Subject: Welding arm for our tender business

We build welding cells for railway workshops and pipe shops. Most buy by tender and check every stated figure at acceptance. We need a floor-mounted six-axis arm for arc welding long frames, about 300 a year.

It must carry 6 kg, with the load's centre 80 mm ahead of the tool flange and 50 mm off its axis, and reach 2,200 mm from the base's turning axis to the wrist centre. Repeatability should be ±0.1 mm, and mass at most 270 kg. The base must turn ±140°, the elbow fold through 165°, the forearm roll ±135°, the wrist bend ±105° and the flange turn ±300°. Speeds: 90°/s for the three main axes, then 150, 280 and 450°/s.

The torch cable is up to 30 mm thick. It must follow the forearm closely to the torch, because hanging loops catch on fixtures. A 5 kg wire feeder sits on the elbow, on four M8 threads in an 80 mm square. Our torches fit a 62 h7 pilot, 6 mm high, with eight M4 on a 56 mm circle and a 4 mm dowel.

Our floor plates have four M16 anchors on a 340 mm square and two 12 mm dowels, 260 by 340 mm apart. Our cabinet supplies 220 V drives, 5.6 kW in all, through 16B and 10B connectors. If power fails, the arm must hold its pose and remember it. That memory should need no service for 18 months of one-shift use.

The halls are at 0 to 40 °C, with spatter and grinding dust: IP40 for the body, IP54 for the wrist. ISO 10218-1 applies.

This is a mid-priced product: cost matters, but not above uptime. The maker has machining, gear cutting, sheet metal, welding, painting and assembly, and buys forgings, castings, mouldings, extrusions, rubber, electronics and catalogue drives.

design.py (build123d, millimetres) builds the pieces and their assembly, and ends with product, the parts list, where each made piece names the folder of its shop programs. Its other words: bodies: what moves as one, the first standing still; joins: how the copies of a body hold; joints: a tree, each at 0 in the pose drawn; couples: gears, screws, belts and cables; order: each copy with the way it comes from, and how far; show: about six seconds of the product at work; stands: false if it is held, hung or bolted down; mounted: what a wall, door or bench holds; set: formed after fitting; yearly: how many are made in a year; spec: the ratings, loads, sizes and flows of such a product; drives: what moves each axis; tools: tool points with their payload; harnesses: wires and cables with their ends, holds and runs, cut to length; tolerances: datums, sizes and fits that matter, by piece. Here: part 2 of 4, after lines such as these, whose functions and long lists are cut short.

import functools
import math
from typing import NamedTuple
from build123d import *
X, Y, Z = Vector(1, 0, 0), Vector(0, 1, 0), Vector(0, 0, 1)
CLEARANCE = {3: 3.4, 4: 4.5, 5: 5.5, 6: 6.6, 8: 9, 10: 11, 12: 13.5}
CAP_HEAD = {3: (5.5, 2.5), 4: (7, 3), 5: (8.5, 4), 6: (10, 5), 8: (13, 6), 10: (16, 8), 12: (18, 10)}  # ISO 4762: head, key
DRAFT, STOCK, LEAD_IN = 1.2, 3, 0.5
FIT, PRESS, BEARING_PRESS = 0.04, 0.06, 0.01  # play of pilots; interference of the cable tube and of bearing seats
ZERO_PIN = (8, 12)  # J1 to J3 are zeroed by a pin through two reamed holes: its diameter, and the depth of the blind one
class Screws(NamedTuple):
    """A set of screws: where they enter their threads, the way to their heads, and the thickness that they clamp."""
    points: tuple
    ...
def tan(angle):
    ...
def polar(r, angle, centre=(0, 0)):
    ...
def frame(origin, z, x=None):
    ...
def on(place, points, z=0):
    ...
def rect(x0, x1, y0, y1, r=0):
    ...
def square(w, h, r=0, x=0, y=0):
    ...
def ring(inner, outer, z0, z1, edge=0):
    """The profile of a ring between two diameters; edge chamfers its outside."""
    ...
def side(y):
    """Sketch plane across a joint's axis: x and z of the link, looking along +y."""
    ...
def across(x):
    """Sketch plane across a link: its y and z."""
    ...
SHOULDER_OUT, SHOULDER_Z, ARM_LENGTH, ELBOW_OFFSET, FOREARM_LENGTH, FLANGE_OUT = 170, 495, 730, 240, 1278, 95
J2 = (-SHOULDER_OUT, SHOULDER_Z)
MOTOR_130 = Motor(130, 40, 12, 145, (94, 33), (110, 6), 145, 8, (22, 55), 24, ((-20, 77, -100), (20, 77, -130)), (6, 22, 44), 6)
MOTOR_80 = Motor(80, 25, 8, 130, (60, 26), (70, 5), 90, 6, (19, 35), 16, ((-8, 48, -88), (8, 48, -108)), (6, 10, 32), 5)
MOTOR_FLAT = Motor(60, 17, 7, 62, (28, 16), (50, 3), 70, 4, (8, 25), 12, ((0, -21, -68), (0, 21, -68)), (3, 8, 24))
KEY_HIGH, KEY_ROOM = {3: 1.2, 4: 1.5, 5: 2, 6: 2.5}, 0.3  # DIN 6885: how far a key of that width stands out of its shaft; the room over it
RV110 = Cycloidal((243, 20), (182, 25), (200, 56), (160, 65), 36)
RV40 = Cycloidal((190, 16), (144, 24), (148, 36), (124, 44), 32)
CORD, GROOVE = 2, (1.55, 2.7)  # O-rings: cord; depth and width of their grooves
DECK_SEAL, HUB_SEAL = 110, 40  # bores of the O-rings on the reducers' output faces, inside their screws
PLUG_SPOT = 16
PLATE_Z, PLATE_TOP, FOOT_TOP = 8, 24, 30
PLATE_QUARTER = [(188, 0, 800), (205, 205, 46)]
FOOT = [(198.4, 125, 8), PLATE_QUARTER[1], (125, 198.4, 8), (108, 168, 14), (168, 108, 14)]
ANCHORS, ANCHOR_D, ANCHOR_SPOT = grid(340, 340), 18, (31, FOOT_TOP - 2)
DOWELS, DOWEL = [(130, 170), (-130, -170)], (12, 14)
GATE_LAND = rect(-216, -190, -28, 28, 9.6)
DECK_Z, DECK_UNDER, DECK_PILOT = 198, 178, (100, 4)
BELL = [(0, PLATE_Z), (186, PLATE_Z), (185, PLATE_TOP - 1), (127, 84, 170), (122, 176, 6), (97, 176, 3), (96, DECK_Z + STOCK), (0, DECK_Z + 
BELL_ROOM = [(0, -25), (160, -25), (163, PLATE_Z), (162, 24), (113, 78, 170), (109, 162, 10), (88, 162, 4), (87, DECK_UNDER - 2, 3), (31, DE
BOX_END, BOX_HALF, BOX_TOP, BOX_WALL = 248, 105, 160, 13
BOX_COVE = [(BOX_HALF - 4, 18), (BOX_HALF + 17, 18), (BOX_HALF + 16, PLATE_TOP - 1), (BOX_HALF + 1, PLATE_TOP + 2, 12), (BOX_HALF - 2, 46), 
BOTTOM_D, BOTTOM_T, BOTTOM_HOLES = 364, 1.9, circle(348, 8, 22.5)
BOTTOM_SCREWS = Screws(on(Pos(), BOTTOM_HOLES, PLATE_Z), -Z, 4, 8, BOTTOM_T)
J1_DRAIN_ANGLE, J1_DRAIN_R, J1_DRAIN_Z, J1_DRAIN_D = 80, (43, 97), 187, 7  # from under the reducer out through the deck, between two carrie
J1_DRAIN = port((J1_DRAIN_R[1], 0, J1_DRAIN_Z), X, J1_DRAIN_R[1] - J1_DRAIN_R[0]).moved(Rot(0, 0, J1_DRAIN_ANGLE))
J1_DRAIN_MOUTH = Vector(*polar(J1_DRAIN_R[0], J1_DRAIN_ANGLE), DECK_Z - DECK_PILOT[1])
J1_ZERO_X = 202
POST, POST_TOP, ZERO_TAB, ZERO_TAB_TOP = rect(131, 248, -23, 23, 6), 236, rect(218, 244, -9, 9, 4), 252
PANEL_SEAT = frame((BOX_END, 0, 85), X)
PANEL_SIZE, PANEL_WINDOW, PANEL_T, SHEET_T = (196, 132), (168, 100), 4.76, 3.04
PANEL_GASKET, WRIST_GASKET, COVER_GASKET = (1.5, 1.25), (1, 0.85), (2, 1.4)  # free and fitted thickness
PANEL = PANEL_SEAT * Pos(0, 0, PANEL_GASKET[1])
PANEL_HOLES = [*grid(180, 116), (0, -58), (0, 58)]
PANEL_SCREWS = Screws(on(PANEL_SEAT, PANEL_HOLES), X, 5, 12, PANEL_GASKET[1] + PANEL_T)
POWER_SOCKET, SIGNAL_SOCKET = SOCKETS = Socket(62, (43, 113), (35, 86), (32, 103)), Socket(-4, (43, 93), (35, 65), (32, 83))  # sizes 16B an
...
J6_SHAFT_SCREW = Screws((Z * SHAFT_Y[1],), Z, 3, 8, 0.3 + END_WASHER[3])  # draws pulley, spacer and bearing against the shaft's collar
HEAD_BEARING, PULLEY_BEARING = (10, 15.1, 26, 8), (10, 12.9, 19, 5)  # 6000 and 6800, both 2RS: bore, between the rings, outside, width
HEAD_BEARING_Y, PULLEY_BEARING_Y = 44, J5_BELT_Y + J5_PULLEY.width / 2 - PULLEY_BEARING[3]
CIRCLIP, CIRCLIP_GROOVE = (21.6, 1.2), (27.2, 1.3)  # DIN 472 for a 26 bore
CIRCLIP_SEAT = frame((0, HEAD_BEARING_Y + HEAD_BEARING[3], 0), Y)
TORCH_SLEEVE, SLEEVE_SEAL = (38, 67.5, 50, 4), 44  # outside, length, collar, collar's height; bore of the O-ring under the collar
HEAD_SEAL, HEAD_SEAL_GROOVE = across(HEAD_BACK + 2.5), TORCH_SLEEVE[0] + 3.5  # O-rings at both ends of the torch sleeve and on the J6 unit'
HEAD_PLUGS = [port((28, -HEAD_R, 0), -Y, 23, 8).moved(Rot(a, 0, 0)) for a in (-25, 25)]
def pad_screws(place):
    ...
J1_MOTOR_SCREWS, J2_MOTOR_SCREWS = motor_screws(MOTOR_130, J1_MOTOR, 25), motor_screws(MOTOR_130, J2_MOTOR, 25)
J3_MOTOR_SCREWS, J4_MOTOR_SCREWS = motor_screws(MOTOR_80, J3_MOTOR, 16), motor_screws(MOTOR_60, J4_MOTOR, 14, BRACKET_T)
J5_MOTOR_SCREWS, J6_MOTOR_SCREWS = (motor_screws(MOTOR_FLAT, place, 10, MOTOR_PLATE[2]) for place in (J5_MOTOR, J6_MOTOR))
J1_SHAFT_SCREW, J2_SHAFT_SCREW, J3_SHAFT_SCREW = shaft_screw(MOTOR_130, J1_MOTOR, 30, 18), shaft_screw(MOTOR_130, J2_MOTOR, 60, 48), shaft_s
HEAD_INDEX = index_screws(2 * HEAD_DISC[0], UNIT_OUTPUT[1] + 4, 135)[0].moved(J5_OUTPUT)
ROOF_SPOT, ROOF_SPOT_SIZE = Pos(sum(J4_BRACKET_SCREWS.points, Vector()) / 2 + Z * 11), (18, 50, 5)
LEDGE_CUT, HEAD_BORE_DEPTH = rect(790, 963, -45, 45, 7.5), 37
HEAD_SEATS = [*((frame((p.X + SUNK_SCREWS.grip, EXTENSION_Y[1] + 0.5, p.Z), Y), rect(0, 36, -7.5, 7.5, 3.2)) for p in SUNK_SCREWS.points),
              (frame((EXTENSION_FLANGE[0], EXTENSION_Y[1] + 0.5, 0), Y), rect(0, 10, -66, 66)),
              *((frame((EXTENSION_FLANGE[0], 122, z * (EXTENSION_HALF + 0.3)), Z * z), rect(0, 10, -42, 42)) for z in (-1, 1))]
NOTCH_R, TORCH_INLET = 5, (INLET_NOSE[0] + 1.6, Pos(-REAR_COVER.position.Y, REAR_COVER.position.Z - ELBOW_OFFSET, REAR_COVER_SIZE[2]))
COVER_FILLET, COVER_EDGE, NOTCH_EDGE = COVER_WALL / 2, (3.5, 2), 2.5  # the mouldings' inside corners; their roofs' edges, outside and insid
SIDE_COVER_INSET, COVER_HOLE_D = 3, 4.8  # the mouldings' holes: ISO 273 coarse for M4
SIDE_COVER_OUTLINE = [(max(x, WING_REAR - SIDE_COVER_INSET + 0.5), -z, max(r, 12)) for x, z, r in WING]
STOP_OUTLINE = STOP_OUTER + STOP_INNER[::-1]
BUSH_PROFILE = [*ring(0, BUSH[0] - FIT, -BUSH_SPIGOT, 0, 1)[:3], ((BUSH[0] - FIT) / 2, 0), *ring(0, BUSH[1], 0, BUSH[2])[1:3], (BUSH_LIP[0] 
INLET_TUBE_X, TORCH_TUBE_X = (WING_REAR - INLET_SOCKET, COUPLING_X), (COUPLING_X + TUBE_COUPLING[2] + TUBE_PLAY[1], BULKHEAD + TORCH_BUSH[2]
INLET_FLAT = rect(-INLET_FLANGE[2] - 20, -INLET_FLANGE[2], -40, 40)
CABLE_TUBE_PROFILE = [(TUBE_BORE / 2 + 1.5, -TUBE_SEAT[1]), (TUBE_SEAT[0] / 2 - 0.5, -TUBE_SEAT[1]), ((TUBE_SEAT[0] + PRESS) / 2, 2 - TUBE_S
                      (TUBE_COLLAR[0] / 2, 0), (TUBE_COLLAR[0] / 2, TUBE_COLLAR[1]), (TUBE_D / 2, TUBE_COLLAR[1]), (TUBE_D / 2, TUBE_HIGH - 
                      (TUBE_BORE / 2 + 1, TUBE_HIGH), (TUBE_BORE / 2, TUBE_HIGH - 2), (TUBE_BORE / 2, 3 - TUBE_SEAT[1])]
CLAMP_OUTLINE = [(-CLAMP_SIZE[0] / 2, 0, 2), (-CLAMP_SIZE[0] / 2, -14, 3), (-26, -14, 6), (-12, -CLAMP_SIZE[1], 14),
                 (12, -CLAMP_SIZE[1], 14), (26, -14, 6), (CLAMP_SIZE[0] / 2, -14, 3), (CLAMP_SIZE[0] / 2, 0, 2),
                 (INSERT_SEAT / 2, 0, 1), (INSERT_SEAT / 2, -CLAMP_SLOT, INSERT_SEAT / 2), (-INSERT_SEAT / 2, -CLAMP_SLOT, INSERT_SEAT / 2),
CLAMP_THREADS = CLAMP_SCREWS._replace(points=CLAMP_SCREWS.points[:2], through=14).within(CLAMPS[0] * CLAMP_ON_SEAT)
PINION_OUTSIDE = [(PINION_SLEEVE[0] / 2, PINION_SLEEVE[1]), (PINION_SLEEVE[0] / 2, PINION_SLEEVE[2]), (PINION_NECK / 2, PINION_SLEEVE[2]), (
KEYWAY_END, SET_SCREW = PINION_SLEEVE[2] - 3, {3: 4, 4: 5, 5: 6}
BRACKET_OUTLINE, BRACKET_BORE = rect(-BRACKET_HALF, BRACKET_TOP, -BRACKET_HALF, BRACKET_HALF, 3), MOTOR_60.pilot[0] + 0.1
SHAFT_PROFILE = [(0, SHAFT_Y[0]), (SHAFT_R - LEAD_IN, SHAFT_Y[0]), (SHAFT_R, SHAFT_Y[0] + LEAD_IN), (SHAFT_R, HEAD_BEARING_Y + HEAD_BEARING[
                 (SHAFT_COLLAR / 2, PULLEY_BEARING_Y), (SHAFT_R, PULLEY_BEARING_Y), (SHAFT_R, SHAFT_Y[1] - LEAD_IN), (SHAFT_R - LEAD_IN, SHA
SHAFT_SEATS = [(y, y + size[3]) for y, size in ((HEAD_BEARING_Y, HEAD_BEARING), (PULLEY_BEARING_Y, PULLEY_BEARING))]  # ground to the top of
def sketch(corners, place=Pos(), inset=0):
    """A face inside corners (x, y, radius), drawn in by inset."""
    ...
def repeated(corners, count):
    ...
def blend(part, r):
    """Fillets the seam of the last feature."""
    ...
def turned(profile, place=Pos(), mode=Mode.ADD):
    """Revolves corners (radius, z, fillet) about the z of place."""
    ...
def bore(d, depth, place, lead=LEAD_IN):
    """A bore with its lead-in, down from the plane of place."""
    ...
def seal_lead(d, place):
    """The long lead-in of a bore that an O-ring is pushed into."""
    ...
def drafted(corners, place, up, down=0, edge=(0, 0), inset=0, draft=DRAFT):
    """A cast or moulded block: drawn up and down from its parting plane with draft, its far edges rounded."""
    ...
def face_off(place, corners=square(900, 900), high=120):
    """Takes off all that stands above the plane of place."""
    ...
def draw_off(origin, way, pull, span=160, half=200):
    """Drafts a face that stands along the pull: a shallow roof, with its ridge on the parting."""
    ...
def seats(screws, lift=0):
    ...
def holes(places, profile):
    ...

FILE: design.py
def tap(screws):
    """Tapped holes, drawn at the major diameter; blind ones end in the tap drill's point."""
    r, core = screws.size / 2, screws.core / 2
    floor = [(0, -screws.thread)] if screws.through else [(core, -screws.thread), (core, -screws.drilled), (0, -screws.drilled - core * tan(31 if screws.deep else 20))]
    holes(seats(screws), [(0, 0), (r, 0), (r, -screws.thread), *floor])


def clear(screws, spot=0, above=30):
    """Clearance holes through what the screws clamp, with a counterbore or spot face of that diameter."""
    r = CLEARANCE[screws.size] / 2
    top = [(spot / 2, screws.grip), (spot / 2, screws.grip + above), (0, screws.grip + above)] if spot else [(0, screws.grip)]
    holes(seats(screws), [(0, 0), (r, 0), (r, screws.grip), *top])


def ream(points, way, d, depth):
    """Blind dowel holes: reamed to depth, drilled 2 deeper."""
    core = d / 2 - 0.1
    holes([Plane(p, z_dir=way).location for p in points], [(0, 0), (d / 2, 0), (d / 2, -depth), (core, -depth), (core, -depth - 2), (0, -depth - 2 - core * tan(20))])


def drilling(point, way, d, depth):
    holes([Plane(point, z_dir=way).location], [(0, 0), (d / 2, 0), (d / 2, -depth), (0, -depth - d / 2 * tan(20))])


def face_groove(hole, place):
    """The groove for an O-ring of that bore, down from the plane of place."""
    turned(ring(hole + CORD - GROOVE[1], hole + CORD + GROOVE[1], -GROOVE[0], 0), place, Mode.SUBTRACT)


def flipped(place):
    return place * Rot(180, 0, 0)


def lofted(rows):
    """A smooth body along x through rounded sections, crowned toward the parting for draft."""
    sections = []
    for x, y0, y1, half, r in rows:
        lean = half * tan(DRAFT + 0.5)
        sections.append(sketch([(y0 + lean, -half, r), (y1 - lean, -half, r), (y1, 0, 150), (y1 - lean, half, r), (y0 + lean, half, r), (y0, 0, 150)], across(x)))
    return Solid.make_loft([s.outer_wire() for s in sections])


# ---- Castings: the skin as cast, the rooms that cores leave, and the piece as machined
@functools.cache
def base_skin():
    with BuildPart() as skin:
        turned(BELL)
        add(drafted(rect(40, BOX_END + 5, -BOX_HALF, BOX_HALF, 16), Pos(0, 0, PLATE_Z), BOX_TOP - PLATE_Z, edge=(10, 0)))
        blend(skin, 5)
        add(drafted(POST, Pos(0, 0, BOX_TOP - 10), POST_TOP - BOX_TOP + 10, edge=(3, 0)))
        blend(skin, 3)
        add(drafted(repeated(PLATE_QUARTER, 4), Pos(0, 0, PLATE_Z), PLATE_TOP - PLATE_Z, edge=(3, 0)))
        for k in range(4):
            add(drafted(FOOT, Pos(0, 0, PLATE_Z) * Rot(0, 0, 90 * k), FOOT_TOP - PLATE_Z, PLATE_Z + STOCK, edge=(3, 0), inset=-0.8))
        for k in (-1, 1):
            extrude(sketch([(k * y, *rest) for y, *rest in BOX_COVE], across(120) * Rot(-DRAFT, 0, 0)), 70, dir=X)
        add(drafted(ZERO_TAB, Pos(0, 0, POST_TOP - 1), ZERO_TAB_TOP - POST_TOP + 1, edge=(2, 0)))
    return skin.part


@functools.cache
def base_core():
    with BuildPart() as core:
        turned(BELL_ROOM)
        extrude(sketch(rect(BOX_WALL - BOX_HALF, BOX_HALF - BOX_WALL, PLATE_TOP + 2, BOX_TOP - BOX_WALL, 10), across(40)), BOX_END - 58)
        extrude(sketch(square(*PANEL_WINDOW, 10), PANEL_SEAT * Pos(0, 0, -20)), 30)
        extrude(sketch(square(TIE_BAR[2], TIE_BAR[2], 5, *TIE_BAR[:2]), side(0)), BOX_HALF, both=True, mode=Mode.SUBTRACT)
    return core.part


def make_base():
    with BuildPart() as base:
        add(base_skin())
        add(base_core(), mode=Mode.SUBTRACT)
        face_off(flipped(Pos()))
        face_off(flipped(Pos(0, 0, PLATE_TOP)), GATE_LAND)
        face_off(Pos(0, 0, DECK_Z), square(200, 200))
        face_off(PANEL_SEAT, rect(-120, 120, -90, 80))
        bore(*DECK_PILOT, Pos(0, 0, DECK_Z))
        bore(TUBE_SEAT[0], 25, Pos(0, 0, DECK_Z - DECK_PILOT[1]))
        face_groove(DECK_SEAL, Pos(0, 0, DECK_Z))
        clear(J1_CARRIER_SCREWS, 24, 6)
        holes([Pos(*p, ANCHOR_SPOT[1]) for p in ANCHORS], [(0, -35), (ANCHOR_D / 2, -35), (ANCHOR_D / 2, 0), (ANCHOR_SPOT[0] / 2, 0), (ANCHOR_SPOT[0] / 2, 5), (0, 5)])
        ream(on(Pos(), DOWELS), -Z, *DOWEL)
        for seat in BASE_TIES + seats(BASE_EARTH_SCREW):
            bore(TIE_SPOT, 3, seat * Pos(0, 0, 3), 0)
        ream([(J1_ZERO_X, 0, POST_TOP)], Z, *ZERO_PIN)
        drilling(J1_DRAIN_MOUTH, Z, J1_DRAIN_D, J1_DRAIN_MOUTH.Z - J1_DRAIN_Z)
        for screws in (BASE_TIE_SCREWS, BASE_EARTH_SCREW, PANEL_SCREWS, BOTTOM_SCREWS, J1_DRAIN):
            tap(screws)
    return base.part


@functools.cache
def turret_skin():
    pad = MOTOR_130.frame + 8
    with BuildPart() as skin:
        turned(DRUM)
        draw_off((0, 0, DRUM_TOP + 1), Z, Y)
        fillet([e for e in skin.edges().filter_by(GeomType.ELLIPSE)], 5)
        add(drafted(WEB, side(0), -WEB_NEAR, WEB_FAR, edge=(1.5, 2.5)))
        blend(skin, 3)
        add(drafted(rect(BUFFER_X - 25, -105, TURRET_Z - 12, 320, 5), side(0), 0, 28))  # the buffer's boss
        draw_off((0, 0, TURRET_Z - 5.5), -Z, Y)
        add(drafted(WEB_POCKET, side(WEB_NEAR - 1), 0, 24, edge=(0, 4), draft=2), mode=Mode.SUBTRACT)
        add(drafted(square(pad, pad, 12, *J2), side(0), 0, J2_MOTOR_Y + STOCK))
        add(drafted(rect(J1_MOTOR_AT[0] - pad / 2, J1_MOTOR_AT[0] + pad / 2, 316, J1_MOTOR_Z + 5, 6), side(0), 0, J1_MOTOR_AT[1] + pad / 2))
        add(drafted(ZERO_LUG, side(WEB_NEAR + ZERO_LUG_T), ZERO_LUG_T - 0.5))
        add(drafted(CABLE_WALL, side(0), 0, CABLE_WALL_FAR, edge=(0, 3)))
        add(drafted(DRUM_COLLAR, Pos(0, 0, DRUM_TOP - 4) * Rot(DRAFT, 0, 0), DRUM_COLLAR_HIGH + 5, edge=(2, 0)))
        add(drafted(POINTER, side(0), 12, 12, edge=(2, 2)))
        for x in (-FORK_X, FORK_X):
            add(drafted(square(FORK_SIZE, FORK_SIZE, 6, x, FORK_Z), side(-90), FORK_OUT - 90, edge=(2, 0)))
            blend(skin, 2)
            add(drafted(square(FORK_SIZE, FORK_SIZE, 6, x, FORK_Z), side(90), 0, FORK_OUT - 90, edge=(0, 2)))
            blend(skin, 2)
        add(drafted(REAR_BOSS, REAR_STOP, 46, edge=(2, 0)))
    return skin.part


@functools.cache
def turret_core():
    with BuildPart() as core:
        turned(DRUM_ROOM)
        add(Solid.extrude(sketch(CABLE_ROOF, across(-50)), X * 100) & Solid.make_cylinder(48, DRUM_TOP), mode=Mode.SUBTRACT)
        turned(ring(0, PINION_ROOM, PINION_FLOOR + STOCK, 319), Pos(*J1_MOTOR_AT))
        add(drafted(CABLE_ROOM, side(0), -WEB_NEAR - 14, CABLE_ROOM_FAR, edge=(4, 3)))
        add(drafted(square(*GLAND_WINDOW, 12), GLAND_PLATE * Pos(0, 0, -16), 40))
        add(drafted(WEB_FAR_POCKET, side(0), -WEB_NEAR - 20, 40, edge=(4, 0)))
        outer, inner, floor = RV110.flange[0] / 2 - STOCK, RV110.spigot[0] / 2 - STOCK, J2_SEAT - J2_FLOOR
        turned([(0, -85), (J2_THROAT / 2 - 2, -85), (J2_THROAT / 2, floor), (inner, floor, 3), (inner, STOCK), (outer, STOCK), (outer - 2, 45), (0, 45)], J2_REDUCER)
    return core.part


def make_turret():
    with BuildPart() as turret:
        add(turret_skin())
        add(turret_core(), mode=Mode.SUBTRACT)
        under = flipped(Pos(0, 0, TURRET_Z))
        face_off(under)
        bore(J1_SPIGOT[0], J1_SPIGOT[1] + 1, under, 0)
        seal_lead(J1_SPIGOT[0], under)
        bore(112, 4, flipped(Pos(0, 0, SEAL_Z - 4)), 0)
        bore(*SEAL, flipped(Pos(0, 0, SEAL_Z)))
        tap(J1_CASE_SCREWS)
        bore(BUSH[0], BUSH_SPIGOT + 1, BUFFER)
        tap(BUFFER_SCREW)
        bore(ZERO_PIN[0], 20, under * Pos(J1_ZERO_X, 0), 0)
        face_off(Pos(*J1_MOTOR_AT, J1_MOTOR_Z), rect(-90, 90, -67, 90), 10)
        bore(MOTOR_130.pilot[0], MOTOR_130.pilot[1] + 1, flipped(J1_MOTOR), 0)
        seal_lead(MOTOR_130.pilot[0], flipped(J1_MOTOR))
        bore(PINION_ROOM - 2, J1_MOTOR_Z - PINION_FLOOR, flipped(J1_MOTOR), 0)
        tap(J1_MOTOR_SCREWS)
        for seat in (TURRET_TIE, *seats(TURRET_EARTH_SCREW)):
            bore(TIE_SPOT, 4, seat * Pos(0, 0, 4), 0)
        bore(GROMMET[0], 10, CABLE_OUTLET, 0)
        face_off(STOP_BLOCK, STOP_SEAT, 5)
        ream(STOP_DOWELS, -Y, STOP_PIN_SEAT, STOP_PIN[1] / 2)
        tap(pad_screws(REAR_PAD))
        bore(RV110.flange[0] + 1, 25, J2_REDUCER * Pos(0, 0, 25), 0)
        bore(RV110.spigot[0], RV110.spigot[1] + 1, J2_REDUCER, 0)
        seal_lead(RV110.spigot[0], J2_REDUCER)
        tap(J2_CASE_SCREWS)
        face_off(flipped(J2_MOTOR), square(144, 144), 10)
        bore(MOTOR_130.pilot[0], J2_MOTOR_Y - J2_FLOOR, flipped(J2_MOTOR), 0)
        seal_lead(MOTOR_130.pilot[0], flipped(J2_MOTOR))
        bore(PLUG_SPOT, 10, seats(J1_PLUG, 10)[0], 0)
        bore(ZERO_PIN[0], ZERO_LUG_T, side(WEB_NEAR) * Pos(*ZERO_HOLE), 0)
        for screws in (J2_MOTOR_SCREWS, STOP_SCREWS, GLAND_PLATE_SCREWS, *FORK_HOLES, J1_PLUG, J2_DRAIN, TURRET_TIE_SCREW, TURRET_EARTH_SCREW):
            tap(screws)
    return turret.part


def bow_line(z=0):
    return Edge.make_spline([Vector(x, y - abs(z) * tan(DRAFT + 0.3), z) for x, y in BOW])


def bow_at(x):
    return min((bow_line().position_at(k / 400) for k in range(401)), key=lambda p: abs(p.X - x)).Y

@functools.cache
def arm_skin():
    with BuildPart() as skin:
        add(lofted(SHANK))
        for hub in (LOWER_HUB, UPPER_HUB):
            turned([(0, hub.face - 7), (hub.r, hub.face - 7), (hub.r, hub.face + 15, 100), (hub.recess + 3, 250), (0, 250)], frame((hub.x, 0, 0), Y, -X if hub.x == 0 else X))
            draw_off((hub.x, hub.face - 5, 0), -Y, Z, 110, 110)
        outside = [Wire([bow_line(z), *Wire.make_polygon([bow_line(z) @ 1, (BOW[-1][0], 300, z), (BOW[0][0], 300, z), bow_line(z) @ 0], close=False).edges()]) for z in (-120, 0, 120)]
        add(Solid.make_loft(outside, ruled=True), mode=Mode.SUBTRACT)
        for pad in HOSE_PADS:
            add(drafted(rect(-HOSE_PAD_SIZE[0] / 2, HOSE_PAD_SIZE[0] / 2, -22, 0.4, 5), pad * Rot(90, 0, 0), *[HOSE_PAD_SIZE[1] / 2] * 2, edge=(4, 4)))
        add(drafted(J2_LUG, Pos(), J2_LUG_HALF, J2_LUG_HALF, edge=(2, 2)))
        with BuildPart():
            add(drafted(J3_LUG, Pos(), 50))
            face_off(J3_LUG_BACK)
        add(drafted(rect(-3.5, 3.5, UPPER_HUB.face + 2, 152, 2), Pos(ARM_LENGTH, 0, 0) * Rot(0, 180 + 24, 0) * Pos(0, 0, UPPER_HUB.r - 8), 11, inset=-5, draft=26))  # zero mark
    return skin.part


@functools.cache
def arm_groove():
    return Solid.make_loft([Wire.make_circle(GROOVE_R, Plane(across(x) * Pos(bow_at(x) + GROOVE_R - depth, 0))) for x, depth in GROOVE_ROWS])


@functools.cache
def arm_core():
    with BuildPart() as core:
        add(lofted(SHANK_ROOM))
        for clamp in CLAMPS:
            face_off(clamp, square(CLAMP_SIZE[2] + 4, 110), 20)
        for hub in (LOWER_HUB, UPPER_HUB):
            turned([(0, hub.floor + 2), (hub.recess - 1, hub.floor + 2, 3), (hub.recess + 0.5, 255), (0, 280)], frame((hub.x, 0, 0), Y, Z))
    return core.part


def make_lower_arm():
    with BuildPart() as arm:
        add(arm_skin())
        add(arm_groove(), mode=Mode.SUBTRACT)
        add(arm_core(), mode=Mode.SUBTRACT)
        for hub in (LOWER_HUB, UPPER_HUB):
            face = side(hub.face) * Pos(hub.x, 0)
            bore(2 * hub.r + HUB_CUT[0], HUB_CUT[1], face * Pos(0, 0, HUB_CUT[1]), 0)
            bore(hub.seat, HUB_SEAT, face)
            face_groove(HUB_SEAL, face * Pos(0, 0, -HUB_SEAT))
            bore(2 * hub.recess - 8, 4, frame((hub.x, hub.floor + 4, 0), Y), 0)
        clear(J2_ARM_SCREWS)
        clear(J3_ARM_SCREWS)
        clear(CLAMP_SCREWS, 12)
        ream([J2_ZERO, J3_ZERO], -Y, *ZERO_PIN)
        drilling((ARM_LENGTH, UPPER_HUB.face + HUB_SEAT, 0), -Y, *J3_OUTLET_WELL)
        for screws in (J2_PLUG, J3_OUTLET, *HOSE_HOLES, pad_screws(J3_FRONT_PAD)):
            tap(screws)
    return arm.part


@functools.cache
def elbow_skin():
    with BuildPart() as skin:
        add(drafted(NECK, NECK_PLANE, NECK_FAR + 30, NECK_NEAR, edge=(0, 14)))
        face_off(FAR_FACE * Pos(0, 0, 2))
        fillet(skin.faces().filter_by(GeomType.PLANE).sort_by(Axis.Y)[0].edges(), 16)
        turned([(0, 0), (BARREL_R + 1, 0), (BARREL_R - 1.5, BOSS_NEAR, 2), (0, BOSS_NEAR)], frame((0, 0, 0), Y))
        blend(skin, 6)
        add(drafted(WING, side(0), WING_FAR, WING_NEAR + STOCK, edge=(6, 0)))
        blend(skin, 8)
        turned([(0, 280), (J4_NECK_R + 4, 280), (J4_NECK_R + 4, 318), (J4_NECK_R, 326, 10), (J4_NECK_R, J4_NECK_END + 6), (0, J4_NECK_END + 6)], frame((0, 0, ELBOW_OFFSET), X))
        draw_off((J4_NECK_END + 4, 0, ELBOW_OFFSET), X, Y)
        add(drafted(square(26, 8, 3, 338, ELBOW_OFFSET + 14), side(60), 0, J4_NECK_R - 55, edge=(0, 2)))  # zero mark
        for x in FEEDER_X:
            add(drafted(rect(x - FEEDER_RAIL[0] / 2, x + FEEDER_RAIL[0] / 2, WING_TOP - 8, FEEDER_Z + STOCK + 1, 3), side(0), *[FEEDER_RAIL[1] / 2] * 2))
        add(drafted(NECK_PANEL, NECK_PLANE * Pos(0, 0, -NECK_NEAR), NECK_PANEL_DEEP, draft=45), mode=Mode.SUBTRACT)
        add(drafted(J3_FRONT_BOSS, J3_FRONT_STOP, 0, J3_BOSS_Y - J3_FRONT_STOP.position.Y, edge=(0, 2)))
        add(drafted(J3_REAR_BOSS, J3_REAR_STOP, 0, J3_REAR_BOSS_Y))
        add(drafted(rect(88, 146, -14, 14, 12), side(0) * Rot(0, 0, math.degrees(math.atan2(ZERO_EAR.Z, ZERO_EAR.X))), 0, ZERO_EAR.Y, edge=(0, 2)))
    return skin.part


@functools.cache
def elbow_core():
    with BuildPart() as core:
        extrude(sketch(NECK, NECK_PLANE * Pos(0, 0, 10 - NECK_NEAR), 12), NECK_NEAR + NECK_FAR + 20)
        face_off(FAR_FACE * Pos(0, 0, -13))
        face_off(across(296))
        neck = core.part
        turned([(0, J3_MOTOR_Y - 2), (80, J3_MOTOR_Y - 2, 10), (101, 34), (101, 70), (0, 70)], frame((0, 0, 0), Y), Mode.SUBTRACT)
        add(drafted(FAR_COVER, NECK_PLANE * Pos(0, 0, 65), 90, inset=15))
        extrude(sketch(WING, side(WING_NEAR + STOCK), WING_WALL), WING_NEAR + STOCK + WING_FAR - 10)
        add(drafted(WING, side(NECK_NEAR - 11), 0, SILL_BEVEL + 2, inset=WING_WALL - SILL_BEVEL - 1, draft=45) & Pos(0, 2 * SILL_BEVEL) * neck)
        for p in SIDE_COVER_SCREWS.points[-2:]:
            turned([(0, -22), (7, -16), (7, 5), (0, 5)], frame(p, Y), Mode.SUBTRACT)
        holes(seats(REAR_COVER_SCREWS), [(0, -13.6), (6, -13.6), (6, 0), (0, 0)])
        face_off(J4_MOTOR * frame((BRACKET_TOP - 2, -8, 8), X), square(84, 30), 10)  # the bracket's seat
        add(drafted(WING, side(WING_NEAR + STOCK), 0, 30, inset=WING_WALL - 3))
        add(drafted(REAR_WINDOW, REAR_COVER * Pos(0, 0, -12), 20))
        turned([(0, -40), (J4_THROAT / 2, -40), (J4_THROAT / 2, STOCK), (J4_BODY[0] / 2 - STOCK, STOCK), (J4_BODY[0] / 2 - STOCK, 55), (0, 70)], J4_UNIT)
        outer, inner, floor = RV40.flange[0] / 2 - STOCK, RV40.spigot[0] / 2 - STOCK, J3_FLOOR - J3_SEAT
        turned([(0, -55), (32, -55), (32, floor), (inner, floor, 3), (inner, STOCK), (outer, STOCK), (outer - 2, 55), (0, 55)], J3_REDUCER)
    return core.part


def make_elbow():
    with BuildPart() as elbow:
        add(elbow_skin())
        add(elbow_core(), mode=Mode.SUBTRACT)
        bore(RV40.flange[0] + 2, 50, J3_REDUCER * Pos(0, 0, 50), 0)
        bore(RV40.spigot[0], RV40.spigot[1] + 1, J3_REDUCER, 0)
        seal_lead(RV40.spigot[0], J3_REDUCER)
        bore(MOTOR_80.pilot[0], 25, frame((0, J3_FLOOR, 0), Y), 0)
        bore(J3_MOTOR_SEAT, 5, side(J3_MOTOR_Y - 5), 0)
        seal_lead(MOTOR_80.pilot[0], side(J3_MOTOR_Y))
        face_off(FAR_FACE, FAR_SEAT)
        face_off(SIDE_COVER)
        face_off(REAR_COVER, square(300, 150), 10)
        bore(TORCH_HOLE, INLET_SPIGOT + 1, INLET)
        tap(INLET_SCREWS)
        face_off(Pos(0, 0, FEEDER_Z))
        tap(FEEDER_HOLES)
        face_off(frame((J4_NECK_END, 0, ELBOW_OFFSET), X))
        bore(J4_BODY[0], J4_NECK_END - J4_SEAT, frame((J4_NECK_END, 0, ELBOW_OFFSET), X))
        face_off(side(BRACKET_SEAT_Y), BRACKET_SEAT, -90)
        for seat in seats(J4_BRACKET_SCREWS):
            extrude(sketch(square(6.6, 6.6 + TENSION, 3.3), Pos(seat.position)), 20, mode=Mode.SUBTRACT)
        face_off(ROOF_SPOT, square(*ROOF_SPOT_SIZE), 10)
        bore(GLAND_SPOT, 10, ELBOW_GLAND * Pos(0, 0, 10), 0)
        bore(ZERO_PIN[0], ZERO_EAR.Y, frame(ZERO_EAR, Y), 0)
        for screws in (J3_CASE_SCREWS, J3_MOTOR_SCREWS, J3_PLUG, FAR_COVER_SCREWS, SIDE_COVER_SCREWS, REAR_COVER_SCREWS, J4_UNIT_SCREWS, ELBOW_GLAND_THREAD, ELBOW_EARTH_SCREWS, pad_screws(J3_REAR_PAD)):
            tap(screws)
    return elbow.part


def ribbed(x, root, tip):
    foot = RIB_LAND / 2 + (tip - root) * tan(RIB_FLANK)
    rib = [(root - 1, -foot, 4), (tip, -RIB_LAND / 2, 3), (tip, RIB_LAND / 2, 3), (root - 1, foot, 4), (*polar(root + 1.5, 180 / TUBE_RIBS), root / 2)]
    return sketch(repeated(rib, TUBE_RIBS), across(x))


@functools.cache
def tube_skin():
    with BuildPart() as skin:
        loft([ribbed(*row) for row in TUBE_ROWS], ruled=True)
        turned([(0, TUBE_ROOT[0][1]), *TUBE_ROOT, (0, TUBE_ROOT[-1][1])], across(0))
        turned([(0, TUBE_NOSE[0][1]), *TUBE_NOSE, (0, TUBE_NOSE[-1][1])], across(0))
        draw_off((TUBE_START - 4, 0, 0), -X, Z)
        draw_off((TUBE_END + 4, 0, 0), X, Z)
    return skin.part


@functools.cache
def tube_core():
    with BuildPart() as core:
        turned(TUBE_ROOM, across(0))
    return core.part


def scallops(screws):
    """The floor of each screw head's pocket, which opens away from the parting."""
    drop = CAP_HEAD[screws.size][0] / 2 + 1
    return [frame(p + screws.way * (screws.grip + SCALLOP[1] / 2) - Z * math.copysign(drop, p.Z), Z * math.copysign(1, p.Z)) for p in screws.points]


def make_forearm_tube():
    with BuildPart() as tube:
        add(tube_skin())
        add(tube_core(), mode=Mode.SUBTRACT)
        root = flipped(across(TUBE_START))
        face_off(root)
        bore(J4_PILOT[0], J4_PILOT[1] + 0.5, root)
        bore(SLEEVE[3] + 0.5, J4_PILOT[1] + SLEEVE[4] + 0.1, root, 0)
        face_off(across(TUBE_END))
        bore(HOUSING_PILOT[0], HOUSING_PILOT[1] + 0.5, across(TUBE_END))
        for screws in (TUBE_SCREWS, HOUSING_SCREWS):
            for floor in scallops(screws):
                face_off(floor, square(SCALLOP[1], SCALLOP[0], SCALLOP[2]), 50)
            clear(screws)
        for point, way in zip(TUBE_DOWELS, (-X, X)):
            ream([point], way, PIN[0], PIN[1] / 2 + 1)
    return tube.part


@functools.cache
def housing_skin():
    start = TUBE_END - 10
    with BuildPart() as skin:
        extrude(sketch(COLLAR, across(start)), 30)
        draw_off((TUBE_END + 17, HOUSING_PART, 0), X, Y)
        extrude(sketch(DUCT, across(start)), DUCT_END + 3 - start)
        draw_off((DUCT_END + 1, HOUSING_PART, 0), X, Y)
        add(drafted(rect(start, HOUSING_END + 4, -HOUSING_HALF, HOUSING_HALF), side(HOUSING_PART), 0, 100))
        face_off(RIM * Pos(0, 0, 2))
        draw_off((TUBE_END - 7, HOUSING_PART, 0), -X, Y)
    return skin.part


@functools.cache
def housing_core():
    inner, start = HOUSING_HALF - HOUSING_WALL - 1, TUBE_END + 18
    duct = [DUCT[0], (*DUCT[1][:2], 9), (*DUCT[-2][:2], 9), DUCT[-1]]
    with BuildPart() as core:
        extrude(sketch(rect(start + 2, HOUSING_END - 16, -inner, inner, 10), side(190)), 190 - HOUSING_PART - HOUSING_WALL)
        for z in (-1, 1):
            extrude(sketch(rect(799, 954, z * LEDGE_HALF, z * 60, 6), side(LEDGE_Y + 2)), 30, mode=Mode.SUBTRACT)
        for x, y in COVER_HOLES:
            turned([(0, -24), (7, -17), (7, 4), (0, 4)], RIM * Pos(x, y), Mode.SUBTRACT)
        face_off(RIM * Pos(0, 0, 3))
        extrude(sketch(rect(start + 2, BULKHEAD - 4, -LEDGE_HALF, LEDGE_HALF, 6), side(80)), 30)
        extrude(sketch(duct, across(start), HOUSING_WALL), BULKHEAD - start)
        extrude(sketch(duct, across(BULKHEAD + HOUSING_WALL), HOUSING_WALL - 1), DUCT_END - BULKHEAD + 5)
        turned(ring(0, TORCH_HOLE - 5, BULKHEAD - 5, BULKHEAD + 15), across(0))
        turned(ring(0, HOUSING_MOUTH[0], TUBE_END - 20, start + 5), across(0) * Pos(HOUSING_MOUTH[1], 0))
    return core.part


def make_forearm_housing():
    with BuildPart() as housing:
        add(housing_skin())
        add(housing_core(), mode=Mode.SUBTRACT)
        r, high = (HOUSING_PILOT[0] - FIT) / 2, HOUSING_PILOT[1]
        turned([(0, high), (r, high), (r, 0), (130, 0), (130, 20), (0, 20)], flipped(across(TUBE_END)), Mode.SUBTRACT)
        face_off(across(HOUSING_END))
        face_off(RIM)
        face_off(frame((0, LEDGE_Y, 0), Y), LEDGE_CUT, 60)
        bore(PLUG_SPOT, 5, seats(HOUSING_PLUG, 5)[0], 0)
        extrude(sketch(TUNNEL, across(HOUSING_END - 20)), 25, mode=Mode.SUBTRACT)
        ream(EXTENSION_DOWELS, X, PIN[0], PIN[1] / 2)
        ream(TUBE_DOWELS[1:], -X, PIN[0], PIN[1] / 2)
        bore(TORCH_HOLE, HOUSING_WALL, FRONT_BUSH, 0)
        for screws in (HOUSING_SCREWS, EXTENSION_SCREWS, SUNK_SCREWS, COVER_SCREWS, MOTOR_PLATE_SCREWS, HOUSING_PLUG, FOREARM_EARTH_SCREW):
            tap(screws)
    return housing.part


@functools.cache
def extension_skin():
    end, far, near = EXTENSION_FLANGE
    parting = side(EXTENSION_PART)
    with BuildPart() as skin:
        add(drafted(rect(HOUSING_END + 5, FOREARM_LENGTH, -EXTENSION_HALF, EXTENSION_HALF, 8), parting, EXTENSION_PART - EXTENSION_Y[0], EXTENSION_Y[1] - EXTENSION_PART, edge=(5, 5)))
        turned([(0, J5_SEAT - 2), (WRIST_R - 0.8, J5_SEAT - 2), (WRIST_R, EXTENSION_PART), (WRIST_R - 0.8, EXTENSION_Y[1] + 2), (0, EXTENSION_Y[1] + 2)], frame((FOREARM_LENGTH, 0, 0), Y))
        blend(skin, 1.5)
        face_off(WRIST_COVER * Pos(0, 0, 2))
        add(drafted(rect(HOUSING_END - STOCK, end + 2, -HOUSING_HALF, HOUSING_HALF, 4), parting, EXTENSION_PART - far, near - EXTENSION_PART, edge=(2, 2)))
    return skin.part


@functools.cache
def extension_core():
    with BuildPart() as core:
        extrude(sketch(TUNNEL, across(HOUSING_END - 30)), FOREARM_LENGTH - HOUSING_END + 20)
        face_off(WRIST_COVER * Pos(0, 0, -WRIST_LAND))
        r, floor = UNIT_SPIGOT[0] / 2 - 2, J5_SEAT + J5_WALL
        turned([(0, 55), (r - 1, 55), (r, floor), (WRIST_ROOM_R + 3, floor), (WRIST_ROOM_R + 3, floor + 4), (WRIST_ROOM_R, floor + 8), (WRIST_ROOM_R - 1.5, 165), (0, 165)], frame((FOREARM_LENGTH, 0, 0), Y))
    return core.part


def make_wrist_extension():
    with BuildPart() as extension:
        add(extension_skin())
        add(extension_core(), mode=Mode.SUBTRACT)
        face_off(flipped(across(HOUSING_END)))
        face_off(J5_UNIT)
        face_off(WRIST_COVER, rect(-72, 90, -90, 90))
        bore(UNIT_SPIGOT[0], J5_WALL + 2, J5_UNIT)
        for floor, corners in HEAD_SEATS:
            face_off(floor, corners, 20)
        clear(EXTENSION_SCREWS)
        clear(SUNK_SCREWS)
        ream(EXTENSION_DOWELS, -X, PIN[0], PIN[1] / 2 + 1)
        tap(J5_UNIT_SCREWS)
        tap(WRIST_COVER_SCREWS)
    return extension.part


@functools.cache
def head_skin():
    top, (throat, bell, outside) = HEAD_FACE + UNIT_PILOT[1] + 2, HEAD_BELL
    with BuildPart() as skin:
        turned(ring(0, 2 * HEAD_R, HEAD_BACK - 3, J6_SEAT + 6), across(0))
        draw_off((HEAD_BACK - 0.5, 0, 0), -X, Z)
        fillet(skin.edges().filter_by(GeomType.ELLIPSE), 4)
        draw_off((J6_SEAT + 4, 0, 0), X, Z)
        turned(ring(0, outside, HEAD_BACK - bell, HEAD_BACK + 3), across(0))
        turned([(0, -bell), (outside / 2, -bell), (outside / 2, HEAD_BACK - bell), (throat / 2, HEAD_BACK - bell, bell), (throat / 2, HEAD_BACK + 0.5),
                (throat / 2 - 2, HEAD_BACK + 2.5), (throat / 2 - 2, 2 * bell), (0, 2 * bell)], across(0), Mode.SUBTRACT)
        with BuildPart():
            turned([(0, HOOD[1] - 0.5), (HOOD[0], HOOD[1] + 0.5, 4), (HOOD[0], HEAD_DISC[1] - 1), (HEAD_DISC[0], HEAD_DISC[1] + 1, 3), (HEAD_DISC[0], top + 3), (0, top + 3)], frame((0, 0, 0), Y))
            draw_off((0, top + 1, 0), Y, Z)
    return skin.part


@functools.cache
def head_core():
    r = HOOD[0] - 4
    with BuildPart() as core:
        turned([(0, HEAD_BACK + HEAD_WALL), (UNIT_SPIGOT[0] / 2 - 2, HEAD_BACK + HEAD_WALL, 3), (UNIT_SPIGOT[0] / 2 - 2, J6_SEAT + 35), (0, J6_SEAT + 45)], across(0))
        extrude(sketch([(-r, -r, r), (26, -r, 3), (26, r, 3), (-r, r, r)], side(PINION_BACK + 1)), PINION_BACK - HOOD[1] - 3)
    return core.part


def make_wrist_head():
    with BuildPart() as head:
        add(head_skin())
        add(head_core(), mode=Mode.SUBTRACT)
        face_off(J6_UNIT)
        bore(UNIT_SPIGOT[0], HEAD_BORE_DEPTH, J6_UNIT, 0)
        seal_lead(UNIT_SPIGOT[0], J6_UNIT)
        bore(TORCH_SLEEVE[0] + 0.4, HEAD_WALL, across(HEAD_BACK + HEAD_WALL), 0)
        tap(UNIT_SCREWS.moved(J6_UNIT))
        r, high = (UNIT_PILOT[0] - FIT) / 2, UNIT_PILOT[1] - 0.5
        turned([(0, high), (r, high), (r, 0), (100, 0), (100, 20), (0, 20)], frame((0, HEAD_FACE, 0), Y), Mode.SUBTRACT)
        bore(HEAD_BEARING[2] - BEARING_PRESS, HEAD_FACE + high - HEAD_BEARING_Y, frame((0, HEAD_FACE + high, 0), Y))
        bore(HEAD_BEARING[2] - 4, 8, frame((0, HEAD_BEARING_Y, 0), Y), 0)
        turned(ring(0, CIRCLIP_GROOVE[0], 0, CIRCLIP_GROOVE[1]), CIRCLIP_SEAT, Mode.SUBTRACT)
        clear(HEAD_SCREWS, *HEAD_SPOT)
        turned(ring(0, HEAD_SEAL_GROOVE, 0, GROOVE[1]), HEAD_SEAL, Mode.SUBTRACT)
        ream([(J5_OUTPUT * UNIT_DOWEL).position], Y, UNIT_PIN_SEAT, UNIT_PIN[1] / 2)
        for screws in (*HEAD_PLUGS, HEAD_INDEX):
            tap(screws)
    return head.part


# ---- Moulded covers: the skin, the room under it, and the shell between them
def notches(body, points, angles, wall, edge=0):
    """A drafted notch for each screw head, open toward that angle; on a diagonal it takes the whole corner.
    Its wall is rounded into the screw's seat outside, and into the cover's roof and sides inside; edge rounds its rim."""
    for p, angle in zip(points, angles):
        corner = angle % 90 == 45
        place = Pos(*p, -1 if wall else COVER_WALL) * Rot(0, 0, angle - 45 * corner)
        notch = drafted(rect(-NOTCH_R, 24, -NOTCH_R, 24 if corner else NOTCH_R, NOTCH_R - 0.2), place, 110, inset=-wall, draft=-1)
        if wall:
            add(notch, mode=Mode.SUBTRACT)
            fillet([e for e in body.edges(Select.NEW) if e.center().Z > 1], COVER_FILLET)
        else:
            add(notch.fillet(COVER_FILLET, notch.faces().sort_by(Axis.Z)[0].edges()), mode=Mode.SUBTRACT)
            if edge:
                fillet(body.edges(Select.NEW), edge)

@functools.cache
def forearm_cover_body(wall=0):
    with BuildPart() as body:
        outline = [(COVER_SIDE[0][0], -10, 0), (COVER_LENGTH, -10, 0), (COVER_LENGTH - 0.3, 5, 4), *COVER_SIDE[2:], (0.3, 5, 4)]
        extrude(sketch(outline, side(0), wall), 70, both=True)
        for k in (-1, 1):
            face_off(Pos(0, k * (HOUSING_HALF - 0.5 - wall)) * Rot(-k * (90 - 2.5), 0, 0))
        fillet([e for k in (0, -1) for e in body.faces().sort_by(Axis.Y)[k].edges() if e.center().Z > -6], COVER_EDGE[bool(wall)])
        face_off(flipped(Pos()))
        notches(body, COVER_HOLES, (225, 135, 270, 90, 315, 45), wall)
        if not wall:
            with Locations(*on(Pos(), COVER_HOLES, -COVER_GASKET[1] / 2)):
                Cone(COVER_FOOT / 2 - 0.05, COVER_FOOT / 2, COVER_GASKET[1])
    return body.part


@functools.cache
def far_cover_body(wall=0):
    with BuildPart() as body:
        add(drafted(FAR_COVER, Pos(), FAR_COVER_HIGH + 5, inset=wall, draft=2))
        roof = [(-120, FAR_COVER_HIGH, 0), (48, FAR_COVER_HIGH, 200), (185, 5, 0), (185, 90, 0), (-120, 90, 0)]
        extrude(sketch(roof, side(0), -wall), 120, both=True, mode=Mode.SUBTRACT)
        fillet([e for e in body.edges() if e.bounding_box().min.Z > 1 and not (e.length > 100 and abs((e % 0.5).Y) > 0.99 and e.geom_type == GeomType.LINE)], 7 - wall)
        notches(body, FAR_COVER_HOLES, (*FAR_COVER_ANGLES, 310, 50), wall, NOTCH_EDGE)
    return body.part


@functools.cache
def rear_cover_body(wall=0):
    w, h, high = REAR_COVER_SIZE
    corners = [(p.X, p.Y) for p in REAR_COVER_SCREWS.within(REAR_COVER).points]
    with BuildPart() as body:
        add(drafted(square(w, h, 7), Pos(), high - wall, edge=(COVER_EDGE[bool(wall)], 0), inset=wall, draft=2))
        notches(body, corners, (225, 315, 45, 135), wall, NOTCH_EDGE)
    return body.part


def cover_holes(screws, openings):
    return [*((COVER_HOLE_D, seat) for seat in seats(screws, screws.grip)), *openings]


def cover(body, screws, *openings):
    with BuildPart() as shell:
        add(body())
        add(body(COVER_WALL), mode=Mode.SUBTRACT)
        for d, place in cover_holes(screws, openings):
            bore(d, screws.grip, place, 0)
    return shell.part


def make_forearm_cover():
    return cover(forearm_cover_body, COVER_SCREWS.within(FOREARM_COVER))


def make_j3_cover():
    return cover(far_cover_body, FAR_COVER_SCREWS.within(FAR_FACE))


def make_rear_cover():
    return cover(rear_cover_body, REAR_COVER_SCREWS.within(REAR_COVER), TORCH_INLET)


def make_side_cover():
    with BuildPart() as lid:
        extrude(sketch(SIDE_COVER_OUTLINE, inset=SIDE_COVER_INSET), SIDE_COVER_T)
        chamfer(lid.faces().sort_by(Axis.Z)[-1].edges(), SIDE_COVER_BEVEL)
        clear(SIDE_COVER_SCREWS.within(SIDE_COVER), 8)
    return lid.part


def make_wrist_cover():
    d, t = WRIST_COVER_SIZE
    with BuildPart() as lid:
        with BuildSketch():
            Circle(d / 2)
        extrude(amount=t)
        chamfer(lid.faces().sort_by(Axis.Z)[-1].edges(), WRIST_COVER_BEVEL)
        clear(WRIST_COVER_HOLES, 6.5)
    return lid.part


# ---- Plates
def plate(corners, t, round_holes=(), windows=()):
    with BuildPart() as part:
        extrude(sketch(corners), t)
        for d, points in round_holes:
            with Locations(*on(Pos(), points, t)):
                Hole(d / 2)
        for window in windows:
            extrude(sketch(window), t, mode=Mode.SUBTRACT)
    return part.part


def make_bottom_plate():
    return plate(square(BOTTOM_D, BOTTOM_D, BOTTOM_D / 2), BOTTOM_T, [(CLEARANCE[4] + 0.3, BOTTOM_HOLES)])


def make_connector_plate():
    lead = BATTERY_LEAD[0], [(BATTERY_AT[0], BATTERY_AT[1] + BATTERY_LEAD[1])]
    with BuildPart() as panel:
        add(plate(square(*PANEL_SIZE, 8), PANEL_T, [(CLEARANCE[5], PANEL_HOLES), lead], [square(*s.cut, 3, s.x) for s in SOCKETS]))
        for screws in (SOCKET_SCREWS, BOARD_SPACERS, EARTH_SCREW, BATTERY_SCREWS):
            tap(screws.within(PANEL))
    return panel.part


def make_connector_gasket():
    return plate(square(*PANEL_SIZE, 8), PANEL_GASKET[0], [(CLEARANCE[5], PANEL_HOLES)], [square(*PANEL_WINDOW, 10)])


def make_forearm_gasket():
    half, t = HOUSING_HALF - 0.5, COVER_GASKET[0]
    with BuildPart() as gasket:
        add(plate(rect(0, COVER_LENGTH, -half, half, 3), t))
        with BuildPart(mode=Mode.SUBTRACT):
            extrude(sketch(rect(9, COVER_LENGTH - 7, 6.5 - half, half - 6.5)), t)
            with Locations(*on(Pos(), COVER_HOLES, t)):
                Hole(NOTCH_R + COVER_WALL)
        with Locations(*on(Pos(), COVER_HOLES, t)):
            Hole(COVER_FOOT / 2 + 0.1)
    return gasket.part


def make_wrist_gasket():
    d = WRIST_COVER_SIZE[0]
    return plate(square(d, d, d / 2), WRIST_GASKET[0], [(2 * WRIST_ROOM_R + 2, [(0, 0)]), (CLEARANCE[3], [(p.X, p.Y) for p in WRIST_COVER_HOLES.points])])


def make_name_plate():
    return plate(square(*NAME_SIZE[:2], 2), NAME_SIZE[2])


def make_encoder_board():
    return plate(square(*BOARD_SIZE), BOARD_T, [(BOARD_HOLE_D, BOARD_HOLES)])


def make_gland_plate():
    screws = [(p.X, p.Y) for p in GLAND_PLATE_SCREWS.within(GLAND_PLATE).points]
    return plate(square(*GLAND_PLATE_SIZE, 7), SHEET_T, [(CLEARANCE[5], screws), (GLAND_THREAD + 0.5, [(0, 0)])])


def make_j2_washer_plate():
    return plate(LOWER_PLATE, SHEET_T, [(CLEARANCE[12], LOWER_CLUSTER)])


def make_j3_washer_plate():
    return plate(UPPER_PLATE, SHEET_T, [(CLEARANCE[12], UPPER_CLUSTER)])


def make_motor_plate():
    with BuildPart() as mount:
        add(plate(square(*MOTOR_PLATE[:2], 4), MOTOR_PLATE[2], [(MOTOR_FLAT.pilot[0] + 0.4, [(0, 0)])], [square(5 + TENSION, 5, 2.5, *p) for p in MOTOR_PLATE_SLOTS]))
        tap(J5_MOTOR_SCREWS.within(J5_MOTOR))
    return mount.part


# ---- Stops
def make_stop_block():
    with BuildPart() as block:
        extrude(sketch(STOP_OUTLINE), STOP_T)
        clear(STOP_SCREWS.within(STOP_BLOCK), STOP_RECESS)
        ream(on(Pos(), STOP_DOWEL_HOLES), -Z, STOP_PIN_SLIP, STOP_PIN[1] / 2 + 1)
        tap(pad_screws(FRONT_PAD).within(STOP_BLOCK))
    return block.part


def make_stop_pad():
    with BuildPart() as pad:
        add(drafted(square(*PAD_SIZE[:2], 5), Pos(), PAD_SIZE[2], edge=(2, 0)))
        with Locations(*on(Pos(), PAD_HOLES, PAD_SIZE[2])):
            CounterBoreHole(PAD_SLEEVE[0] / 2, PAD_SLEEVE[1] / 2 + 0.5, PAD_SIZE[2] - PAD_GRIP + PAD_SLEEVE[2])
    return pad.part


def make_j1_buffer():
    (w, length, high), (r, deep, apart) = BUFFER_SIZE, BUFFER_FLUTES
    with BuildPart() as buffer:
        add(drafted(square(w, length, 10), Pos(), high, edge=(1.5, 0), draft=0.6))
        Hole(BUSH[0] / 2)
        with GridLocations(w + 2 * (r - deep), apart, 2, 2):
            Hole(r)
    return buffer.part


def revolved(profile):
    with BuildPart() as part:
        turned(profile)
    return part.part


def make_buffer_bush():
    with BuildPart() as bush:
        turned(BUSH_PROFILE)
        turned(ring(BUSH[0], BUSH[1], BUSH[2], BUSH_END - BUSH_LIP[1]), mode=Mode.SUBTRACT)
        clear(BUFFER_SCREW.within(BUFFER), BUSH_RECESS[0])
    return bush.part


# ---- Cable ways
def make_cable_tube():
    return revolved(CABLE_TUBE_PROFILE)


def sleeve_profile(d, hole, length, collar, high):
    return [(hole / 2, -length + 1), (hole / 2 + 0.6, -length), (d / 2 - 0.4, -length), (d / 2, -length + 0.4), (d / 2, 0), (collar / 2, 0), (collar / 2, high), (hole / 2 + 1, high), (hole / 2, high - 1)]


def make_cable_sleeve():
    return revolved(sleeve_profile(*SLEEVE))


def torch_sleeve_profile():
    """An O-ring lies in the rebate under the collar, and the tool flange presses the collar down on it."""
    (d, length, collar, high), way, seal = TORCH_SLEEVE, TORCH_WAY / 2, SLEEVE_SEAL / 2
    return [(way, 2 - length), (way + 0.6, -length), (d / 2 - 0.5, -length), (d / 2, 1.4 - length), (d / 2, 0.3), (seal, 0.3), (seal, GROOVE[0]), (collar / 2, GROOVE[0]), (collar / 2, high),
            (way + 1, high), (way, high - 2)]


def make_torch_sleeve():
    return revolved(torch_sleeve_profile())


def torch_way(span):
    d, wall = TORCH_TUBE
    return revolved(ring(d - 2 * wall, d, *span))


def make_inlet_tube():
    """Stands still with the elbow. It leads the torch cable through J4, and the wrist's leads are tied along it, clear of the sleeve"""
    return torch_way(INLET_TUBE_X)


def make_torch_tube():
    """Turns with the forearm and leads the torch cable on to its open duct. It is smooth and insulating, for the wrist's leads wind round it"""
    return torch_way(TORCH_TUBE_X)


def coupling_profile():
    (d, rear, lip, front), way = TUBE_COUPLING, TORCH_WAY / 2
    r, fixed, free, end = d / 2, TORCH_TUBE[0] / 2 + 0.08, (TORCH_TUBE[0] + TUBE_PLAY[0]) / 2, lip + front
    return [(fixed + LEAD_IN, -rear), (r, -rear, 1.5), (r, end, 1), (free + 0.9, end), (free, end - 2.5), (free, lip), (way, lip), (way, 0), (fixed, 0), (fixed, LEAD_IN - rear)]


def make_tube_coupling():
    return revolved(coupling_profile())


def rear_bush_profile():
    (flange, t, _), (nose, high) = INLET_FLANGE, INLET_NOSE
    r, seat, way = TORCH_HOLE / 2 - FIT, TORCH_TUBE[0] / 2 + 0.1, TORCH_WAY / 2
    return [(seat + 1, -INLET_SPIGOT), (r - LEAD_IN, -INLET_SPIGOT), (r, LEAD_IN - INLET_SPIGOT), (r, 0), (flange / 2, 0), (flange / 2, t), (nose / 2, t), (nose / 2, high, 1),
            (way, high, INLET_BELL), (way, INLET_SOCKET), (seat, INLET_SOCKET), (seat, 2 - INLET_SPIGOT)]


def make_rear_torch_bush():
    with BuildPart() as bush:
        turned(rear_bush_profile())
        face_off(Pos(), INLET_FLAT)
        clear(INLET_SCREWS.within(INLET))
        for row in INLET_SET_SCREWS:
            tap(row)
    return bush.part


def front_bush_profile():
    """Its collar lies behind the bulkhead, and the tube's end against its lip keeps it there."""
    (collar, high, body, lip), r, seat, way = TORCH_BUSH, (TORCH_HOLE + 0.09) / 2, (TORCH_TUBE[0] - 0.15) / 2, TORCH_WAY / 2
    return [(way, -body, 3.5), (r - LEAD_IN, -body), (r, LEAD_IN - body), (r, 0), (collar / 2, 0), (collar / 2, high), (seat + 1.5, high), (seat, high - 1.5), (seat, lip - body), (way, lip - body)]


def make_front_torch_bush():
    with BuildPart() as bush:
        turned(front_bush_profile())
        face_off(Pos(), TORCH_BUSH_FLAT)
    return bush.part


def make_conduit_clamp():
    with BuildPart() as clamp:
        add(plate(CLAMP_OUTLINE, CLAMP_SIZE[2]))
        tap(CLAMP_THREADS)
    return clamp.part


# ---- Gears, pulleys, shafts
def involute(teeth, module, backlash, step=None):
    """One tooth's flank from root to tip, as (radius, half angle)."""
    pitch = teeth * module / 2
    base, root, tip = pitch * math.cos(math.radians(20)), pitch - 1.25 * module, pitch + module
    unwound = lambda r: math.degrees(math.tan(a := math.acos(min(base / r, 1))) - a)
    half = 90 / teeth - math.degrees(backlash / 2 / pitch) + unwound(pitch)
    start = max(base, root)
    return [(r, half - unwound(r)) for r in [root] * (base > root) + [start + (tip - start) * k / 4 for k in range(5)]]


def gear_sketch(teeth, place):
    flank, edges = involute(teeth, MODULE, BACKLASH), []
    for k in range(teeth):
        mid = 360 * k / teeth
        up, down = ([Vector(*polar(r, mid + s * a)) for r, a in flank] for s in (-1, 1))
        for points in (up, down):
            edges += [Edge.make_spline(points[-5:]), *([Edge.make_line(*points[:2])] if len(points) > 5 else [])]
        edges.append(Edge.make_three_point_arc(up[-1], polar(flank[-1][0], mid), down[-1]))
        edges.append(Edge.make_three_point_arc(down[0], polar(flank[0][0], mid + 180 / teeth), polar(flank[0][0], mid + 360 / teeth - flank[0][1])))
    return place * Face(Wire(edges))


def keyway(d, width, z0, z1):
    extrude(sketch(rect(0, d / 2 + KEY_HIGH[width] + KEY_ROOM, -width / 2, width / 2), Pos(0, 0, z0)), z1 - z0, mode=Mode.SUBTRACT)  # DIN 6885


def key_outline(width, z0, z1):
    return rect(-width / 2, width / 2, z0, z1, width / 2 - 0.1)


def key(d, width, z0, z1, play=0.01):
    """A parallel key as it lies in a shaft of that diameter."""
    return Solid.extrude(sketch(key_outline(width - 2 * play, z0 + play, z1 - play), across(d / 2 + KEY_HIGH[width] - width)), X * width)


def make_centre_gear():
    with BuildPart() as gear:
        extrude(gear_sketch(GEAR_TEETH, Pos()), GEAR_WIDTH, dir=Z)
        bore(GEAR_BORE, GEAR_WIDTH, flipped(Pos()))
        clear(GEAR_SCREWS.within(Pos(0, 0, GEAR_Z)), 10)
    return gear.part


def make_j1_pinion():
    z0, z1 = PINION_TEETH_Z
    with BuildPart() as pinion:
        extrude(gear_sketch(PINION_TEETH, Pos(0, 0, z0)), z1 - z0, dir=Z)
        turned([(0, PINION_SLEEVE[1]), *PINION_OUTSIDE, (0, z0)])
        bore(MOTOR_130.shaft[0], MOTOR_130.shaft[1] - PINION_SLEEVE[1], flipped(Pos(0, 0, PINION_SLEEVE[1])))
        keyway(MOTOR_130.shaft[0], MOTOR_130.key[0], PINION_SLEEVE[1], KEYWAY_END)
        clear(J1_SHAFT_SCREW.within(J1_MOTOR), 11)
    return pinion.part


def lip_profile(p, staked):
    r, (over, high) = p.seat / 2, LIP_HEAD
    bore_r, top = r - LIP_WALL, FLANGE_T + high
    if staked:
        return [(bore_r, 0), (bore_r, -top), (r + over, -top), (r + over, -FLANGE_T), (r, -FLANGE_T), (r, 0)]
    top = round(top + high * ((r + over) ** 2 - r ** 2) / (r ** 2 - bore_r ** 2), 2)
    return [(bore_r, 0), (bore_r, -top), (r, -top), (r, 0)]


def pulley_profile(p, staked=True):
    rim, lip = p.rim_r, lip_profile(p, staked) if p.seat else []
    hub = [(p.hub[0] / 2, p.width + p.rim), (p.hub[0] / 2, p.length)] if p.hub[0] else []
    ends = [z for _, z in p.bores[1:]] + [p.length]
    inside = [q for (d, z0), z1 in zip(p.bores, ends) for q in ((d / 2, z0), (d / 2, z1 - LEAD_IN), (d / 2 + LEAD_IN, z1))]
    first = inside[0][0]
    inside = [(first + 0.3, 0), (first, 0.3), *inside[1:]]
    return [(p.r, 0), (p.r, p.width), (rim, p.width), (rim, p.width + p.rim), *hub, *inside[::-1], *lip]


def set_screw_of(p):
    size, z = p.screw
    return Screws((Vector(p.hub[0] / 2, 0, z),), X, size, SET_SCREW[size], 0, (p.hub[0] - p.bores[-1][0]) / 2 + 1.5)


def pulley_teeth(p):
    depth, root, tip = BELT_GROOVE[p.pitch]
    floor = root * tan((90 - BELT_FLANK) / 2)
    mouth = floor + depth * tan(BELT_FLANK)
    rim = math.sqrt(p.r ** 2 - mouth ** 2)
    return repeated([(rim, -mouth, tip), (p.r - depth, -floor, root), (p.r - depth, floor, root), (rim, mouth, tip)], p.teeth)


def pulley(p, staked=True):
    d, z0 = p.bores[-1]
    with BuildPart() as wheel:
        turned(pulley_profile(p, staked))
        extrude(sketch(square(3 * p.r, 3 * p.r)) - sketch(pulley_teeth(p)), p.width, mode=Mode.SUBTRACT)
        keyway(d, p.key, z0 + 2 * bool(z0), p.length)
        if p.screw:
            tap(set_screw_of(p))
    return wheel.part


def make_j4_pulley():
    return pulley(J4_PULLEY)


def make_j4_motor_pulley():
    return pulley(J4_MOTOR_PULLEY)


def make_j5_pulley():
    return pulley(J5_PULLEY)


def make_j6_pulley():
    return pulley(J6_PULLEY)


def make_wrist_motor_pulley():
    return pulley(WRIST_MOTOR_PULLEY)


def pulley_flange(p):
    with BuildPart() as flange:
        with BuildSketch():
            Circle(p.rim_r)
            Circle(p.seat / 2 + 0.05, mode=Mode.SUBTRACT)
        extrude(amount=FLANGE_T)
    return flange.part


def make_motor_pulley_flange():
    return pulley_flange(WRIST_MOTOR_PULLEY)


def make_j5_pulley_flange():
    return pulley_flange(J5_PULLEY)


def make_j6_pulley_flange():
    return pulley_flange(J6_PULLEY)


def make_j4_motor_bracket():
    with BuildPart() as bracket:
        add(plate(BRACKET_OUTLINE, BRACKET_FOOT[1]))
        face_off(Pos(0, 0, BRACKET_T), rect(-50, BRACKET_TOP - BRACKET_FOOT[0], -50, 50))
        Hole(BRACKET_BORE / 2)
        tap(J4_MOTOR_SCREWS.within(J4_MOTOR))
        tap(J4_BRACKET_SCREWS.within(J4_MOTOR))
    return bracket.part


def make_j6_shaft():
    with BuildPart() as shaft:
        turned(SHAFT_PROFILE)
        for span in SHAFT_SEATS:
            turned(ring(0, SHAFT_D + BEARING_PRESS, *span))
        for size in SHAFT_KEYS:
            add(key(SHAFT_D, *size, 0), mode=Mode.SUBTRACT)
        tap(J6_SHAFT_SCREW)
    return shaft.part
